We sell benchware to chromatography and water laboratories. They ask for a vacuum filter holder with its own receiving flask, to clean solvents and to collect particles.

1. We need 6,000 a year. We are a laboratory glassware maker with furnace, bench and grinding shops. Our regular suppliers do machining, sheet metal, castings, wire, rubber and plastics.
2. It takes standard 47 mm membrane discs, about 0.15 mm thick, and leaves at least 8.5 cm² of them open. The discs seal dry once their rim is pressed with 50 N or more.
3. It takes 250 mL in one pour. The user can read the volume from 100 mL up, in steps of 50 mL or finer.
4. The flask collects 900 mL before it has to be emptied.
5. It works at full vacuum, 1 bar of difference. It connects to vacuum hose of 1/4 in (6.35 mm) bore, and filtrate must not drip into the hose.
6. The filtering part also fits customers' own flasks. These have a male ground cone 40/35 (taper 1 in 10 on the diameter, 40 mm at the wide end, 35 mm long) and no hose connection.
7. Samples are water, methanol and ethanol. They may touch nothing that swells or leaches, and the user must see the liquid above and below the membrane.
8. It comes apart without tools for washing and stands autoclaving at 121 °C, in pieces if need be.
9. One hand must free the membrane while the other steadies the glass, with no more than 60 N at the fingers. A hard squeeze of 70 N must not bend anything.
10. It stands within 250 × 150 mm of bench and 450 mm of height, and weighs no more than 1.3 kg empty.
11. It does not tip on a 10° slope, either empty or with a full pour waiting above the membrane.

The designer's answer:

**What the vacuum and the sample settle**

The sample rules out most materials. Stainless steel hides the liquid, and clear plastics can leach into solvents. I make everything the sample touches, apart from the membrane, from borosilicate glass 3.3. Using one glass throughout also lets me fuse pieces together without a mismatch in expansion.

Full vacuum puts 0.1 MPa on the outside of the flask and the filter head. The flask's side wall is easy: at 65.5 mm radius and 3.4 mm thick it sees 0.1 × 65.5 / 3.4 = 1.9 MPa, in compression. The floor is in tension. I treat it as a flat disc clamped at the heel's inner curve, 50 mm in radius. At the wall's thickness it would see 0.75 × 0.1 × (50/3.4)² = 16 MPa, well over the 7 MPa I allow in borosilicate. At 5.3 mm, its thinnest, it sees 6.7 MPa, and doming it by 7 mm lowers that further. Making the whole flask 6 mm thick would add about 280 g and take the holder past 1.3 kg, so only the floor is heavy.

**Where the hose goes**

A side arm on the flask is the familiar layout, but customers' own flasks have no hose connection. The arm therefore belongs on the head. The base has a 40/35 socket, a cap above it with the hose arm, then a narrow waist and a cup that carries the membrane. A drip tube of 10 mm outside diameter hangs from the waist through the cap. Air leaves through the ring around this tube. The tube's slanted tip ends 41 mm below the arm's axis, so drops fall away from the hose. The arm has three barbs with crests of 8.2 mm, which stretch a 6.35 mm hose by 29%.

The ground joint needs no grease or rubber. Vacuum itself presses it home with π × 20² × 0.1 = 126 N.

**Holding the disc**

The membrane needs support over its whole open area. A metal screen would touch the sample, so I use a bought sintered glass frit, 38 × 4 mm. It is fused into the cup and lapped flush with the flange, which leaves it 3.6 mm thick. The funnel's mouth and the ledge under the frit both open to 35 mm, which gives 9.6 cm². The flanges pinch a 6 mm band of the disc, and about the outer 4 mm of that lies on solid glass. There is no recess, so the face can be lapped flat in one go. The price is that the user centres the disc by eye.

The funnel cannot stay as narrow as its mouth. At 34 mm bore, 250 mL would stand 275 mm high and the holder would reach 560 mm. I widen it to 70 mm bore above the clamp's space. The 300 mL mark then lies about 12 mm below the rim, and the funnel is 117 mm tall. Ticks run from 100 to 300 mL, every 25 mL.

**Pressing two flanges together with one hand**

The funnel weighs 2 N and the disc wants 50 N. A screwed collar would give that, but it takes two hands and its force depends on the user. I choose a spring clamp: two forked jaws on a pin 45 mm from the axis, with a torsion spring behind the flanges. A bead on each fork arm bears on the flange's flat back, in line with the axis, so the force does not tilt the funnel.

The spring has 9.5 turns of 3.8 mm stainless wire at 16.6 mm mean diameter, which gives about 68.5 N mm per degree. Wound 42° on the glass it gives 2,880 N mm, or 64 N at the beads. I estimate 56 N once the play in coil, arbor and pin is taken up. Opening adds 13°, for 3,770 N mm and 32 × 3,770 / (π × 3.8³) = 700 MPa, about 845 MPa with the coil's curvature. Wire of 3 mm would already see 1,090 MPa on the glass, before opening or curvature, against a tensile strength near 1,500.

Thirteen degrees opens the beads by 10 mm. Tails on the lower jaw's ears then meet the upper plate, before the upper fork can reach the funnel's shoulder.

Both handles slope down, the upper by 40° and the lower by 63°. The fingers then span about 60 mm. With the upper handle level they would span about 113 mm, too wide to squeeze comfortably.

The jaws are 2.5 mm aluminium, anodised: the lower one 5052-H32, the upper one 6082-T6. Stainless sheet of even 1.5 mm would weigh 1.8 times as much, high up and off the axis, where the slope leaves little to spare. A flat handle 26 mm wide would see 70 × 84 / 27 = 218 MPa at the upper root, over the 195 at which 5052-H32 yields. I therefore arch the handles across their width. Even so, a 70 N squeeze puts 255 MPa on a small spot at one shoulder of the upper jaw, and 5052-H32 would take a set there. That is why the upper jaw is 6082-T6, which yields at 260 or more and weighs the same.

**Standing on a slope**

I estimate the empty holder's centre of mass at 175 mm up and 10 mm towards the handles. With 300 mL in the funnel it rises to about 213 mm and comes in to 8 mm. A 10° slope then needs a standing ring of at least 46 mm radius. A straight-sided bottle holding 900 mL in 150 mm of height is only 47 mm in outside radius, and its rounded heel would put the ring inside 46. A conical flask 131 mm across stands on a ring of 50 mm radius. It holds about 1 L to its shoulder.

**Making it at 6,000 a year**

This volume carries a blow mould for the flask, whose cone is left with stock and ground. Base and funnel are worked from tube on a glass lathe, which asks for round shapes and radii at every seal. The drip tube is cut from stock tube, flared and slanted in the flame. The funnel's ticks are impressed while the glass is soft, then enamelled and fired. The jaws are blanked and formed in press tools, from one sheet thickness and with generous bends. The upper jaw is formed from soft sheet, then solution-treated, quenched, set true and aged to T6 before it is anodised. The pin is turned, the spring's arbor is sawn from 12 × 2.5 tube, and the spring is wound on a wire former. Frit, membrane and two DIN 6799 clips are bought.

Drip tube and frit are fused into the hot base, which is annealed once. Then the socket is ground, and face and frit are lapped together. For the clamp, the arbor goes into the spring and both go between the lower jaw's ears. The upper jaw is pressed down the last 6 mm in a toggle clamp, the pin goes through, and the clips snap on. In use, the order is flask, base, membrane, funnel, clamp.

**Check against the brief**

1. 6,000 a year: the processes suit it; not costed.
2. Disc: met, 9.6 cm² open. Force is 56 N at the low estimate; to be tested.
3. Pour and marks: met, 300 mL in steps of 25 mL.
4. Flask: met, about 1 L to the shoulder. It must be emptied after three full funnels.
5. Vacuum: floor at about 6.7 MPa by calculation; a proof test is still due. Hose and drip: met. There is no vent, so vacuum is controlled in the line.
6. Customers' flasks: met by the 40/35 socket. After full vacuum the joint must be twisted free, with up to about 2 N m.
7. Sample contact and view: met. The sample touches only glass and the membrane.
8. Washing and autoclave: met by the materials, with glass and clamp autoclaved apart. No tools: met, as clamp, funnel and head all come off by hand; only the membrane is picked up with forceps. Bleach and alkaline detergents attack the clamp.
9. Squeeze: 31 to 41 N square to the lower handle, and about the same if both fingers pull straight towards each other; met. At 70 N I estimate 170 MPa in the lower jaw, under its usual yield of 195. But 5052-H32 may be sold from about 160, so this sheet must be bought with a certified yield of at least 180. The upper jaw has a small spot at one shoulder at 255 MPa in compression, under its yield of 260. That leaves only 2% to spare at that spot, and 6% in the lower jaw at a yield of 180, both on estimates, so the 70 N squeeze isn't yet shown to be met. Before release, the stresses in both jaws must be worked out for the thinnest sheet the order allows, and both jaws must be tested for set. If the upper jaw falls short, its shoulder must be made stronger; if the lower one does, it must be 6082-T6 too.
10. Size and mass: met, about 216 × 131 × 402 mm and 1.07 kg.
11. Slope: about 13° empty and 11° with 300 mL in the funnel, by estimate; to be tested.

Friction alone keeps the clamp from sliding off. It lets the clamp come away in one movement, but a knock could shift it. This stays open: the buyer must be asked whether friction is enough. If it isn't, the forks need a catch over the flange's rim.

design.py (build123d, millimetres) builds the pieces and their assembly, and ends with product, the parts list, where each made piece names the folder of its shop programs. Its other words: bodies: what moves as one, the first standing still; joins: how the copies of a body hold; joints: a tree, each at 0 in the pose drawn; after: joints that move first; holds_by: the pair that keeps a setting, or hand, or load; loose: taken away before the rest moves; stops: copies that meet at the end of a range; springs: their two ends; order: each copy with the way it comes from, and how far; show: about six seconds of the product at work; prop: only held or worked on; yearly: how many are made in a year; spec: the ratings, loads, sizes and flows of such a product.

FILE: design.py
"""All-glass vacuum filter holder for 47 mm membranes, with a 300 mL funnel and a 1 L flask."""
from math import asin, atan2, cos, degrees, hypot, pi, radians, sin, tan

from build123d import *


# A profile is a list of points (r, z) or (x, z); a third number rounds that corner.

JOINT_R, JOINT_LENGTH, JOINT_Z = 40 / 2, 35, 182
JOINT_TIP_R = JOINT_R - JOINT_LENGTH / 10 / 2

# Flask, with a heavy wall and a domed floor for vacuum; it stands on a ring 100 across
FLASK_R, FLASK_TOP, FLASK_SHOULDER, FLASK_BELLY, HEEL_R = 131 / 2, JOINT_Z + JOINT_LENGTH, 160, 26, 15.5
FLASK_WALL, FLOOR, DOME = 3.4, 6, 7
FLASK_BODY = [(0, DOME), (21, DOME, 120), (45, 0, 20), (FLASK_R, 0, HEEL_R), (FLASK_R, FLASK_BELLY, 25), (25.5, FLASK_SHOULDER, 6),
              (20.5, FLASK_SHOULDER + 3, 3), (22, JOINT_Z - 8, 8)]
FLASK_CONE = [(JOINT_R, JOINT_Z - 2), (JOINT_R, JOINT_Z), (JOINT_TIP_R, FLASK_TOP, 0.8)]
FLASK_ROOM = [(0, DOME + FLOOR), (21, DOME + FLOOR, 110), (45, FLOOR - 0.5, 16), (FLASK_R - FLASK_WALL, FLOOR - 0.5, 12.5),
              (FLASK_R - FLASK_WALL, FLASK_BELLY, 22), (22.8, FLASK_SHOULDER - 2.5, 4), (17, FLASK_SHOULDER + 1, 6),
              (18.5, JOINT_Z - 8, 8), (16.5, JOINT_Z - 2, 8), (15, FLASK_TOP)]

# Filter disc 47, between flat ground flanges, on a frit
MEMBRANE_D, MEMBRANE_T = 47, 0.15
OPEN_R = 17.5  # 9.6 cm2 of the membrane is open
FRIT_R, FRIT_T = 19, 4 - 0.4  # a disc 4 thick, of which 0.4 is lapped off with the flange
FUSE_GAP = 0.3  # round frit and drip tube, so that they drop in; the flame closes it, which is not drawn
FLANGE_R, NECK_R, BASE_FLANGE, FUNNEL_FLANGE = 29, 21, 7, 12
FLANGE_FILLET, LEAD_IN = 1.5, 0.5  # at the rim and the neck of each flange's back; bevel of the ground mouths

# Base: socket, cap, waist, cup and flange; z from the socket's mouth
SEAT, CAP_TOP, CAP_R, CAP_WALL, LIP_R, WAIST_R, CUP_R = 103, 58, 21.5, 2.5, 23.5, 9, 13
SEAT_Z = JOINT_Z + SEAT
DRIP_R, DRIP_WALL, DRIP_TIP, DRIP_SLANT, DRIP_FLARE = 5, 1.5, 8, 30, 2.5
THROAT_R, THROAT_Z = DRIP_R + FUSE_GAP, CAP_TOP + 3  # the drip tube's flare hangs in a 45 degree cone above the throat
DRIP_NECK = THROAT_Z - FUSE_GAP
DRIP_OUTER = [(DRIP_R, DRIP_NECK), (DRIP_R + DRIP_FLARE, DRIP_NECK + DRIP_FLARE)]
DRIP_ROOM = [(DRIP_R - DRIP_WALL, DRIP_NECK + 0.5, 2), (DRIP_R + DRIP_FLARE - 2, DRIP_NECK + DRIP_FLARE)]
BASE_OUTER = [(LIP_R, 0, 1.5), (LIP_R, 4, 1.5), (LIP_R - 1.5, 5.5, 2), (CAP_R, JOINT_LENGTH), (CAP_R, CAP_TOP - 2, 7), (WAIST_R, CAP_TOP + 1, 3),
              (CUP_R, CAP_TOP + 8, 5), (CUP_R, CAP_TOP + 14, 6), (NECK_R, SEAT - 20, 12), (NECK_R, SEAT - BASE_FLANGE, FLANGE_FILLET),
              (FLANGE_R, SEAT - BASE_FLANGE, FLANGE_FILLET), (FLANGE_R, SEAT, 1)]
SOCKET = [(JOINT_R + LEAD_IN, 0), (JOINT_R - LEAD_IN / 10 / 2, LEAD_IN), (JOINT_TIP_R, JOINT_LENGTH)]
BASE_ROOM = [(CAP_R - CAP_WALL, JOINT_LENGTH + 3, 3), (CAP_R - CAP_WALL, CAP_TOP - 4, 4.5), (THROAT_R, CAP_TOP - 1, 1), (THROAT_R, THROAT_Z),
             (CUP_R - CAP_WALL, THROAT_Z + CUP_R - CAP_WALL - THROAT_R, 3), (CUP_R - CAP_WALL, CAP_TOP + 15, 6), (OPEN_R, SEAT - 19, 10),
             (OPEN_R, SEAT - FRIT_T), (FRIT_R + FUSE_GAP, SEAT - FRIT_T), (FRIT_R + FUSE_GAP, SEAT)]

# Hose arm with a flared root, a bulb and three barbs, for hose of 1/4 in bore; z from the base's axis
ARM_Z, ARM_TURN, ARM_END, ARM_R, ARM_BORE_R, BULB_R, BULB_AT = 46, 24, 65, 4.5, 1.8, 6.8, 28
ARM_TIP_R, BARB_ROOT_R, BARB_R, BARB_PITCH = 6.35 / 2, 3.6, 4.15, 6
BARBS = [ARM_END - n * BARB_PITCH for n in (3, 2, 1)]
ARM_OUTER = [(8, CAP_R - 2), (5.2, BULB_AT - 5, 2.5), (BULB_R, BULB_AT, 3), (ARM_R, BULB_AT + 4, 3), (ARM_R, BARBS[0] - 2, 3),
             *[point for z in BARBS for point in ((BARB_ROOT_R, z + 1, 1.5), (BARB_R, z + 2.5, 1.5))], (ARM_TIP_R, ARM_END, 0.5)]
ARM_ROOM = [(4.5, CAP_R - 4), (3, BULB_AT - 5, 3), (4.5, BULB_AT, 2), (ARM_BORE_R, BULB_AT + 3.5, 3), (ARM_BORE_R, ARM_END)]

# Funnel; z from its ground face
FUNNEL_R, FUNNEL_WALL, FUNNEL_H, SHOULDER_Z, BEAD_R = 38, 3, 117, 34, 2.2
FUNNEL_BORE_R, RIM_R = FUNNEL_R - FUNNEL_WALL, FUNNEL_R + 1.5
FUNNEL_OUTER = [(FLANGE_R, 0, 1), (FLANGE_R, FUNNEL_FLANGE, FLANGE_FILLET), (NECK_R, FUNNEL_FLANGE, FLANGE_FILLET), (NECK_R, SHOULDER_Z - 4, 4),
                (FUNNEL_R, SHOULDER_Z, 14), (FUNNEL_R, FUNNEL_H - 6, 3), (RIM_R, FUNNEL_H - 4, 2), (RIM_R, FUNNEL_H, BEAD_R)]
FUNNEL_ROOM = [(OPEN_R, 0), (OPEN_R - LEAD_IN, LEAD_IN), (OPEN_R - LEAD_IN, SHOULDER_Z - 2, 7), (FUNNEL_BORE_R, SHOULDER_Z + 2.5, 11),
               (FUNNEL_BORE_R, FUNNEL_H, BEAD_R)]
# Long ticks each 50 mL and short ones between, in degrees of the wall; the enamel lies in shallow, round, fire-finished grooves
TICK_ML, TICK_ARCS, TICK_R, TICK_DEPTH = range(100, 301, 25), (30, 15), 1, 0.15

# Clamp; x and z from the pivot. Each jaw is drawn with its plate on top, and the lower one is turned over.
GRIP = BASE_FLANGE + MEMBRANE_T + FUNNEL_FLANGE
PIVOT_X, PIVOT_Z = 45, SEAT_Z - BASE_FLANGE + GRIP / 2
SHEET, BEND_R, KNEE_R = 2.5, 2.5, 5
PAD, PAD_R, PAD_Y = 1.5, 10, FLANGE_R - FLANGE_FILLET  # a bead across each fork arm bears on the flange's flat, in line with the axis
JAW_GAP = GRIP + 2 * PAD
PLATE_Z = JAW_GAP / 2 + SHEET
FORK_TIP, FLARE_X, FLARE, EAR_BACK = -62, -13, 17, 19
FORK_R = NECK_R + FLANGE_FILLET + 1.5  # the beads stay clear of the necks' fillets
CRADLE_R, CRADLE_ANGLE = NECK_R + 0.5, 38  # the forks' V throat centres both necks
CROWN_R, CROWN_RISE, HANDLE_W, HANDLE_END = 20, 6.5, 26, 19
HANG_D, HANG_BACK = 5, 11
PIN_D, HOLE_D, EAR_PLAY, CLAMP_HALF = 6.5, 6.8, 0.5, 28.5
# From the pin back the lower ears step in. These tails keep the spring's legs in place, also with the forks shut, and meet the flat
# of the upper plate after OPENING degrees, before the upper fork reaches the funnel's shoulder
OPENING, TAIL_X, TAIL_STEP, TRIM_PLAY = 13, 6, 2, 0.05
TAIL = [(x, x * tan(radians(OPENING)) - (JAW_GAP / 2 - TRIM_PLAY) / cos(radians(OPENING)), 2) for x in (TAIL_X, EAR_BACK)]
# half: half the width over the ears; step: of their tails; knee, slope, length: the handle; nose: where its crown begins;
# trim: the way its end is cut; edge: of skirt and ear
UPPER = dict(half=CLAMP_HALF, step=0, knee=22, slope=-40, length=104, nose=6, trim=(0, 0, 1),
             edge=[(FORK_TIP, 1, 3), (-11, 1, 3), (-9, -10, 5), (EAR_BACK, -10, 3)])
LOWER = dict(half=CLAMP_HALF - SHEET - EAR_PLAY, step=TAIL_STEP, knee=23.5, slope=63, length=89, nose=10, trim=(1, 0, 0),
             edge=[(FORK_TIP, 4, 3), (-13, 4, 4), (-6, -8, 5), *TAIL])

# Pin, with lead-ins, grooved for two DIN 6799 4 clips
GROOVE_D, GROOVE_W, CLIP_D, CLIP_T, PIN_END, PIN_CHAMFER = 4, 0.75, 9, 0.7, 2, 1
GROOVE_Y = CLAMP_HALF + EAR_PLAY + GROOVE_W / 2
PIN_HALF = GROOVE_Y + GROOVE_W / 2 + PIN_END

# Torsion spring on an arbor of 12 x 2.5 tube. On the glass it is wound PRELOAD degrees tighter than free and presses the flanges with about 60 N.
WIRE, COIL_R, COILS, COIL_PITCH, PRELOAD = 3.8, 8.3, 9.5, 3.85, 42
ARBOR_D, ARBOR_BORE, ARBOR_LENGTH = 12, 7, 41
# Each leg has a foot that lies flat on its jaw from heel to toe, and a cut end that is turned away from the jaw
HEEL_X, TOE_X, TIP, TIP_TURN, LEG_R = 10, 18.5, 3, 25, 8
FOOT_Z = (JAW_GAP - WIRE) / 2
SPLAY = degrees(atan2(FOOT_Z, HEEL_X) - asin(COIL_R / hypot(HEEL_X, FOOT_Z)))
WRAP = 360 * COILS - 2 * SPLAY
LEG_Y = COIL_PITCH * WRAP / 360 / 2


def outline(points, plane=Plane.XY):
    """A polygon whose corners are rounded where a point has a third number."""
    with BuildSketch() as sketch:
        Polygon(*[p[:2] for p in points], align=None)
        for u, v, radius in (p for p in points if len(p) == 3):
            fillet(sketch.vertices().sort_by_distance((u, v))[0], radius)
    return plane * sketch.sketch


def both_sides(points):
    return [*points, *[(p[0], -p[1], *p[2:]) for p in reversed(points)]]


def make_flask():
    with BuildPart() as flask:
        revolve(outline([*FLASK_BODY, *FLASK_CONE, *FLASK_ROOM[::-1]], Plane.XZ), Axis.Z)
    return flask.part


def make_base():
    arm = Plane((0, 0, ARM_Z), x_dir=(0, 1, 0), z_dir=(0, 0, -1))
    with BuildPart() as base:
        revolve(outline([*BASE_OUTER[::-1], *SOCKET, *BASE_ROOM], Plane.XZ), Axis.Z)
        for profile, mode in ((ARM_OUTER, Mode.ADD), (ARM_ROOM, Mode.SUBTRACT)):
            revolve(outline([(0, profile[0][1]), *profile, (0, ARM_END)], arm), Axis(arm.origin, arm.y_dir), mode=mode)
    return base.part


def make_drip_tube():
    with BuildPart() as tube:
        revolve(outline([(DRIP_R - DRIP_WALL, 0), (DRIP_R, 0), *DRIP_OUTER, *DRIP_ROOM[::-1]], Plane.XZ), Axis.Z)
        split(bisect_by=Plane(Location((0, 0, DRIP_TIP), (0, -DRIP_SLANT, 0))))
    return tube.part


def make_frit():
    with BuildPart() as frit:
        Cylinder(FRIT_R, FRIT_T, align=(Align.CENTER, Align.CENTER, Align.MAX))
    return frit.part


def make_membrane():
    with BuildPart() as membrane:
        Cylinder(MEMBRANE_D / 2, MEMBRANE_T, align=(Align.CENTER, Align.CENTER, Align.MIN))
    return membrane.part


def ticks():
    """Height and arc of each tick, from the volume of the funnel's room."""
    brimful = revolve(outline([(0, 0), *FUNNEL_ROOM[:-1], (FUNNEL_BORE_R, FUNNEL_H), (0, FUNNEL_H)], Plane.XZ), Axis.Z).volume
    return [(round(FUNNEL_H - (brimful - 1000 * ml) / (pi * FUNNEL_BORE_R ** 2), 1), TICK_ARCS[n % 2]) for n, ml in enumerate(TICK_ML)]


def make_funnel():
    marks = ticks()
    with BuildPart() as funnel:
        revolve(outline([*FUNNEL_OUTER, *FUNNEL_ROOM[::-1]], Plane.XZ), Axis.Z)
        for z, arc in marks:
            with BuildSketch(Plane.XZ.rotated((0, 0, -90 - arc / 2))):
                with Locations((FUNNEL_R - TICK_DEPTH + TICK_R, z)):
                    Circle(TICK_R)
            revolve(axis=Axis.Z, revolution_arc=arc, mode=Mode.SUBTRACT)
    return funnel.part


def ridge_plane(jaw):
    """On the handle's crown above the knee: x along the handle, z out of it."""
    return Plane(Location((jaw["knee"], 0, PLATE_Z), (0, -jaw["slope"], 0))).offset(CROWN_RISE)


def crown_form(jaw, radius):
    """The round-nosed rod whose side is a handle's crown. On the lower jaw it goes round the knee and on between the ears, as a rib."""
    axis, level = ridge_plane(jaw).offset(-CROWN_R), PLATE_Z + CROWN_RISE - CROWN_R
    nose, end = (axis.origin + axis.x_dir * along for along in (jaw["nose"], jaw["length"] + 50))
    path = Wire(Line(nose, end))
    if jaw["slope"] > 0:
        corner = axis.origin + axis.x_dir * (level - axis.origin.Z) / axis.x_dir.Z
        path = Wire(FilletPolyline((jaw["nose"], 0, level), corner, end, radius=CROWN_R + KNEE_R).edges())
    start = Plane(path @ 0, x_dir=(path % 0).cross(Vector(0, 1, 0)), z_dir=path % 0)
    with BuildPart() as crown:
        with Locations(start):
            Sphere(radius, arc_size2=0, align=(Align.CENTER, Align.CENTER, Align.MAX))
        with BuildSketch(start):
            Circle(radius)
        sweep(path=path)
    return crown.part


def jaw_form(jaw, inset):
    """The solid under a jaw's outer face (inset 0) or under its inner face (inset SHEET), before it is trimmed."""
    slope, reach, floor = radians(jaw["slope"]), jaw["length"] + 10, -110
    front, back = FORK_TIP - 5, jaw["knee"] + reach * cos(slope)
    top, half = PLATE_Z - inset, jaw["half"] - inset
    flare, shift, step = tan(radians(FLARE)), inset * tan(radians(FLARE / 2)), jaw["step"]
    knee, waist, tail = jaw["knee"] + inset * tan(slope / 2), FLARE_X - shift, TAIL_X - shift
    knee_r = KNEE_R + (SHEET - inset if slope < 0 else inset)
    side = [(front, floor), (back, floor), (back, top + (back - knee) * tan(slope)), (knee, top, knee_r), (front, top)]
    joggle = [(tail - step / flare, half, KNEE_R + SHEET - inset), (tail, half - step, KNEE_R + inset)] if step else []
    plan = [(front, half + (waist - front) * flare), (waist, half, 10 + inset), *joggle, (back, half - step)]
    crown = crown_form(jaw, CROWN_R - inset)
    bead = Plane((-PIVOT_X, 0, GRIP / 2 + PAD_R), x_dir=(0, 1, 0))
    with BuildPart() as form:
        # Plate, bent at the knee, with its flared sides turned down
        extrude(outline(side, Plane.XZ), 60, both=True)
        extrude(outline(both_sides(plan)), 200, both=True, mode=Mode.INTERSECT)
        plate = [face for face in form.faces() if face.normal_at().Z > 0.1]
        fillet([e for face in plate for e in face.edges() if abs(e.center().Y) > half - step - 1], BEND_R + SHEET - inset)
        # The handle's crown, which runs out into the plate
        add(crown)
        fillet([e for e in form.edges(Select.NEW) if e.center().X < back - 12], BEND_R + inset)
        split(bisect_by=Plane.YZ.offset(back - 2), keep=Keep.BOTTOM)
        # The bead across the fork
        with BuildSketch(bead):
            SlotCenterToCenter(2 * PAD_Y, 2 * (PAD_R - SHEET + inset))
            split(bisect_by=Plane.XZ)
        revolve(axis=Axis(bead.origin, bead.x_dir), mode=Mode.SUBTRACT)
        fillet(form.edges(Select.NEW), 1 + SHEET - inset)
    return form.part


def make_jaw(jaw):
    outer, inner, ridge = jaw_form(jaw, 0), jaw_form(jaw, SHEET), ridge_plane(jaw)
    shoulder, cradle = jaw["half"] - jaw["step"] - BEND_R - SHEET - 0.5, radians(CRADLE_ANGLE)
    apex = CRADLE_R / sin(cradle) - PIVOT_X
    half = [(apex - FORK_R / tan(cradle), FORK_R, 10), (FORK_TIP, FORK_R, 3), (FORK_TIP, 60), (EAR_BACK, 60), (EAR_BACK, shoulder, 4),
            (EAR_BACK + 12, HANDLE_W / 2, 8), (150, HANDLE_W / 2)]
    plan = [(apex, 0, CRADLE_R), *both_sides(half)]
    side = [(FORK_TIP, PLATE_Z), *jaw["edge"], (EAR_BACK, PLATE_Z - 2 * SHEET), (EAR_BACK + 1, -120), (FORK_TIP - 1, -120)]
    with BuildPart() as part:
        add(outer)
        add(inner, mode=Mode.SUBTRACT)
        # Fork, shoulders and handle; then skirts and ears
        extrude(outline(plan), 200, both=True, mode=Mode.INTERSECT)
        extrude(outline(side, Plane.XZ), 60, both=True, mode=Mode.SUBTRACT)
        # The handle's round end
        with BuildSketch(ridge):
            with Locations((jaw["length"] - HANDLE_END, 0)):
                Rectangle(40, 40, align=(Align.MIN, Align.CENTER))
                Ellipse(HANDLE_END, HANDLE_W / 2 + 0.5, mode=Mode.SUBTRACT)
        extrude(amount=30, dir=jaw["trim"], both=True, mode=Mode.SUBTRACT)
        # Hanging hole and pin holes
        with Locations(ridge * Pos(jaw["length"] - HANG_BACK, 0)):
            Hole(HANG_D / 2, 2 * SHEET)
        Cylinder(HOLE_D / 2, 4 * CLAMP_HALF, rotation=(90, 0, 0), mode=Mode.SUBTRACT)
    return part.part


def make_upper_jaw():
    return make_jaw(UPPER)


def make_lower_jaw():
    return make_jaw(LOWER)


def make_hinge_pin():
    with BuildPart() as pin:
        Cylinder(PIN_D / 2, 2 * PIN_HALF)
        chamfer(pin.edges().filter_by(GeomType.CIRCLE), PIN_CHAMFER)
        with BuildSketch(Plane.XZ):
            with Locations((PIN_D / 2, GROOVE_Y), (PIN_D / 2, -GROOVE_Y)):
                Rectangle(PIN_D - GROOVE_D, GROOVE_W)
        revolve(axis=Axis.Z, mode=Mode.SUBTRACT)
    return pin.part


def make_spring_arbor():
    with BuildPart() as arbor:
        Cylinder(ARBOR_D / 2, ARBOR_LENGTH)
        Hole(ARBOR_BORE / 2)
    return arbor.part


def spring_leg(side):
    """A leg's centre line, from the coil to its cut end: the coil lies about z, and the legs point along +x."""
    splay, turn = radians(SPLAY), radians(TIP_TURN)
    corners = [(-COIL_R * sin(splay), COIL_R * cos(splay)), (HEEL_X, FOOT_Z), (TOE_X, FOOT_Z), (TOE_X + TIP * cos(turn), FOOT_Z - TIP * sin(turn))]
    return FilletPolyline(*[(x, side * y, -side * LEG_Y) for x, y in corners], radius=LEG_R).wire()


def make_torsion_spring():
    legs = [spring_leg(side) for side in (1, -1)]
    ends = [Plane(leg @ 0, z_dir=leg % 0) * Circle(WIRE / 2) for leg in legs]
    coil = Rot(0, 0, 90 + SPLAY) * Helix(COIL_PITCH, 2 * LEG_Y, COIL_R, center=(0, 0, -LEG_Y))
    with BuildPart() as spring:
        sweep(ends[0], coil, is_frenet=True)
        for end, leg in zip(ends, legs):
            sweep(end, leg)
    return spring.part


def make_e_clip():
    # A slotted ring at the standard's sizes, without its three lugs
    with BuildPart() as clip:
        with BuildSketch():
            Circle(CLIP_D / 2)
            Circle(GROOVE_D / 2, mode=Mode.SUBTRACT)
            Rectangle(CLIP_D, 0.8 * GROOVE_D, align=(Align.MIN, Align.CENTER), mode=Mode.SUBTRACT)
        extrude(amount=CLIP_T)
    return clip.part


if __name__ == "__main__":
    on_cone = Location((0, 0, JOINT_Z), (0, 0, ARM_TURN))
    pivot = Location((PIVOT_X, 0, PIVOT_Z))
    on_pin = pivot * Rot(90, 0, 0)
    e_clip = make_e_clip()
    assembly = Compound(children=[
        Location() * make_flask(),  # Flask-1
        on_cone * make_base(),  # Base-1
        on_cone * make_drip_tube(),  # Drip tube-1
        Location((0, 0, SEAT_Z)) * make_frit(),  # Frit-1
        Location((0, 0, SEAT_Z)) * make_membrane(),  # Membrane-1
        Location((0, 0, SEAT_Z + MEMBRANE_T)) * make_funnel(),  # Funnel-1
        pivot * make_upper_jaw(),  # Upper jaw-1
        pivot * Rot(180, 0, 0) * make_lower_jaw(),  # Lower jaw-1
        on_pin * make_hinge_pin(),  # Hinge pin-1
        on_pin * make_spring_arbor(),  # Spring arbor-1
        on_pin * make_torsion_spring(),  # Torsion spring-1
        *[on_pin * Location((0, 0, y - CLIP_T / 2), (0, 0, 90)) * e_clip for y in (GROOVE_Y, -GROOVE_Y)],  # E-clip
    ])


def on_arm(r):
    """A point on the hose arm's axis."""
    return [r * cos(radians(ARM_TURN)), r * sin(radians(ARM_TURN)), JOINT_Z + ARM_Z]


def on_handle(jaw, side):
    """Where fingers press on a handle's crown."""
    spot = ridge_plane(jaw).from_local_coords((jaw["length"] - 20, 0, 0))
    return [PIVOT_X + spot.X, 0, PIVOT_Z + side * spot.Z]


UP, DOWN, FRONT, PIVOT = [0, 0, 1], [0, 0, -1], [0, -1, 0], [PIVOT_X, 0, PIVOT_Z]
WITHDRAW, BASE_LIFT, FUNNEL_LIFT, MEMBRANE_LIFT = 60, 45, 40, 15
UNCLAMPED = {"squeeze": OPENING, "clamp": WITHDRAW}
FEET = [[PIVOT_X + (HEEL_X + TOE_X) / 2, side * LEG_Y, PIVOT_Z + side * FOOT_Z] for side in (1, -1)]
GLASS = {"material": "borosilicate glass 3.3", "finish": "clear"}  # the ground faces are frosted
JAW = {"material": "aluminium 5052-H32", "finish": "aluminium"}  # clear anodised
product = {
    "name": "All-glass vacuum filter holder, 47 mm, with 1 L flask",
    "yearly": 6000,
    "pieces": {
        "Flask": {"folder": "flask", **GLASS},
        "Base": {"folder": "base", **GLASS},
        "Drip tube": {"folder": "drip_tube", **GLASS},
        "Funnel": {"folder": "funnel", **GLASS},
        # Frit and membrane are drawn solid; the liquid passes through their pores
        "Frit": {"bought": "sintered glass frit 38 x 4, porous, 40 to 60 um", "material": GLASS["material"], "finish": "white", "grams": 7},
        "Membrane": {"bought": "membrane filter disc 47 mm, porous, 0.45 um", "material": "PVDF", "finish": "white plastic", "grams": 0.1, "prop": True},
        "Upper jaw": {"folder": "upper_jaw", **JAW, "material": "aluminium 6082-T6"},  # formed soft, then hardened
        "Lower jaw": {"folder": "lower_jaw", **JAW},
        "Hinge pin": {"folder": "hinge_pin", "material": "stainless steel 303", "finish": "stainless steel"},
        "Spring arbor": {"folder": "spring_arbor", "material": "stainless steel 304", "finish": "stainless steel"},
        "Torsion spring": {"folder": "torsion_spring", "material": "stainless spring steel 301", "finish": "stainless steel"},
        "E-clip": {"bought": "DIN6799 4", "material": "stainless spring steel 301", "finish": "blackened steel"},  # black-oxidised stainless
    },
    "bodies": {
        "flask": ["Flask-1"],
        "base": ["Base-1", "Drip tube-1", "Frit-1"],
        "membrane": ["Membrane-1"],
        "funnel": ["Funnel-1"],
        "clamp": ["Upper jaw-1", "Spring arbor-1", "Torsion spring-1"],  # arbor and coil float on the pin
        "lower jaw": ["Lower jaw-1"],
        "pin": ["Hinge pin-1", "E-clip-1", "E-clip-2"],
    },
    # The two welds are glass fused in the flame
    "joins": [["Drip tube-1", "Base-1", "weld"], ["Frit-1", "Base-1", "weld"], ["E-clip-1", "Hinge pin-1", "snap"], ["E-clip-2", "Hinge pin-1", "snap"]],
    "joints": [
        # Base, membrane, funnel and clamp come right off; each range ends where the piece is clear. The last three may also
        # be set at any angle about the axis; the membrane is centred by eye, and the funnel by the forks' throat
        {"name": "base", "type": "turn-slide", "on": "flask", "moves": "base", "at": [0, 0, JOINT_Z], "axis": UP, "range": [0, BASE_LIFT], "loose": True,
         "holds_by": ["Base-1", "Flask-1"]},
        {"name": "membrane", "type": "slide", "on": "base", "moves": "membrane", "at": [0, 0, SEAT_Z], "axis": UP, "range": [0, MEMBRANE_LIFT], "loose": True,
         "after": {**UNCLAMPED, "funnel": FUNNEL_LIFT}},
        {"name": "funnel", "type": "slide", "on": "base", "moves": "funnel", "at": [0, 0, SEAT_Z], "axis": UP, "range": [0, FUNNEL_LIFT], "loose": True,
         "after": UNCLAMPED},
        {"name": "clamp", "type": "slide", "on": "base", "moves": "clamp", "at": PIVOT, "axis": [1, 0, 0], "range": [0, WITHDRAW], "loose": True,
         "after": {"squeeze": OPENING}, "holds_by": ["Upper jaw-1", "Funnel-1"]},
        # This is the range on the glass; off it the forks close 13 degrees further, until the lower skirts meet the upper plate
        {"name": "squeeze", "type": "hinge", "on": "clamp", "moves": "lower jaw", "at": PIVOT, "axis": FRONT, "range": [0, OPENING]},
        {"name": "pin", "type": "hinge", "on": "clamp", "moves": "pin", "at": PIVOT, "axis": FRONT},  # it floats in all four ears
    ],
    "stops": [{"joint": "squeeze", "at": 0, "between": ["Lower jaw-1", "Base-1"]},
              {"joint": "squeeze", "at": OPENING, "between": ["Lower jaw-1", "Upper jaw-1"]}],
    "springs": [{"copy": "Torsion spring-1", "from": ["clamp", FEET[0]], "to": ["lower jaw", FEET[1]]}],
    "order": [
        {"put": ["Flask-1"]},
        {"group": "base", "steps": [{"put": ["Base-1"]}, {"put": ["Drip tube-1"], "from": UP, "travel": 105}, {"put": ["Frit-1"], "from": UP, "travel": 10}]},
        {"put": ["@base"], "from": UP, "travel": BASE_LIFT},
        {"put": ["Membrane-1"], "from": UP, "travel": MEMBRANE_LIFT},
        {"put": ["Funnel-1"], "from": UP, "travel": FUNNEL_LIFT},
        {"group": "spring", "steps": [{"put": ["Torsion spring-1"]}, {"put": ["Spring arbor-1"], "from": FRONT, "travel": 50}]},
        {"group": "clamp", "steps": [
            {"put": ["Lower jaw-1"]},
            {"put": ["@spring"], "from": UP, "travel": 30},
            # With the forks shut the spring is wound under 30 degrees: a toggle clamp presses the ears the last 6 mm into line
            {"put": ["Upper jaw-1"], "from": UP, "travel": 30},
            {"put": ["Hinge pin-1"], "from": FRONT, "travel": 70},
            {"put": ["E-clip-1", "E-clip-2"], "from": DOWN, "travel": 15}]},
        {"put": ["@clamp"], "from": [1, 0, 0], "travel": WITHDRAW},  # it is squeezed open on its way in
    ],
    "show": [{"move": {joint: to}, "seconds": 0.65} for joint, to in (
        ("squeeze", OPENING), ("clamp", WITHDRAW), ("funnel", FUNNEL_LIFT), ("membrane", MEMBRANE_LIFT),
        ("membrane", 0), ("funnel", 0), ("clamp", 0), ("squeeze", 0), ("base.slide", BASE_LIFT), ("base.slide", 0))],
    "spec": {
        "size": [None, 131, 402],
        "mates": [["Membrane-1", "filter disc 47"]],
        "wetted": ["Funnel-1", "Membrane-1", "Frit-1", "Base-1", "Drip tube-1", "Flask-1"],
        # Each 1 bar is the atmosphere against a vacuum inside; the holder takes no overpressure
        "meets": ["water", "ethanol", "methanol", "autoclave"], "range_c": [4, 121], "bar": 1,
        "loads": [{"in": "Flask-1", "bar": -1}, {"in": "Base-1", "bar": -1}, {"joint": "squeeze", "newtons": 70}],
        "flows": [{"of": "water", "bar": 1, "in": [0, 0, SEAT_Z + FUNNEL_H - 5], "out": [0, 0, JOINT_Z + DRIP_TIP + 4], "bore": 6},
                  {"of": "air", "bar": 1, "in": [0, 0, JOINT_Z - 10], "out": on_arm(ARM_END - 1), "bore": 3.5}],
        "acts": [
            # The hand grips the hose, which is not drawn, and pushes it onto the arm
            {"act": "hose on barb", "mate": "vacuum hose, 1/4 in bore", "from": 0, "to": 18, "at": on_arm(ARM_END), "hold": "Base-1",
             "by": ["rubber stretched over the crests"], "curve": [[0, 0], [4, 15], [10, 22], [18, 30]], "source": "worked"},
            {"act": "spring clamp", "joint": "squeeze", "from": 0, "to": OPENING, "grip": "Lower jaw-1", "at": on_handle(LOWER, -1), "hold": "Upper jaw-1",
             "by": ["Torsion spring-1"], "curve": [[0, 31], [OPENING, 41]], "source": "worked"},
            # Along the way, the drag of the clamp's weight on the flange; the squeeze of the act before is kept up
            {"act": "draw the clamp off", "joint": "clamp", "from": 0, "to": WITHDRAW, "grip": "Upper jaw-1", "at": on_handle(UPPER, 1), "hold": "Funnel-1",
             "by": [["Upper jaw-1", "Funnel-1"]], "curve": [[0, 0.6], [35, 0.5], [45, 0.1], [WITHDRAW, 0.1]], "source": "worked"},
            {"act": "lift the funnel", "joint": "funnel", "from": 0, "to": FUNNEL_LIFT, "grip": "Funnel-1", "at": [-FUNNEL_R, 0, SEAT_Z + 70], "hold": "Base-1",
             "by": ["weight"], "curve": [[0, 2], [FUNNEL_LIFT, 2]], "source": "worked"},
            # With forceps
            {"act": "thin pick", "joint": "membrane", "from": 0, "to": MEMBRANE_LIFT, "grip": "Membrane-1", "at": [-MEMBRANE_D / 2, 0, SEAT_Z + MEMBRANE_T],
             "hold": "Base-1", "by": ["wet adhesion"], "curve": [[0, 0.2], [2, 0.01], [MEMBRANE_LIFT, 0.01]], "source": "estimated"},
            # The whole head, with funnel and clamp, as seated by hand; after full vacuum the taper is first twisted free, with up to about 2 N m
            {"act": "ground joint", "joint": "base.slide", "from": 0, "to": BASE_LIFT, "grip": "Base-1", "at": [-CAP_R, 0, JOINT_Z + ARM_Z], "hold": "Flask-1",
             "by": [["Base-1", "Flask-1"]], "curve": [[0, 16], [0.5, 5.2], [BASE_LIFT, 5.2]], "source": "worked"},
            # The whole holder, empty
            {"act": "lift", "mate": "bench", "from": 0, "to": 100, "grip": "Flask-1", "at": [-JOINT_R - 1.5, 0, JOINT_Z - 8],
             "by": ["weight"], "curve": [[0, 10.5], [100, 10.5]], "source": "worked"},
        ],
    },
}
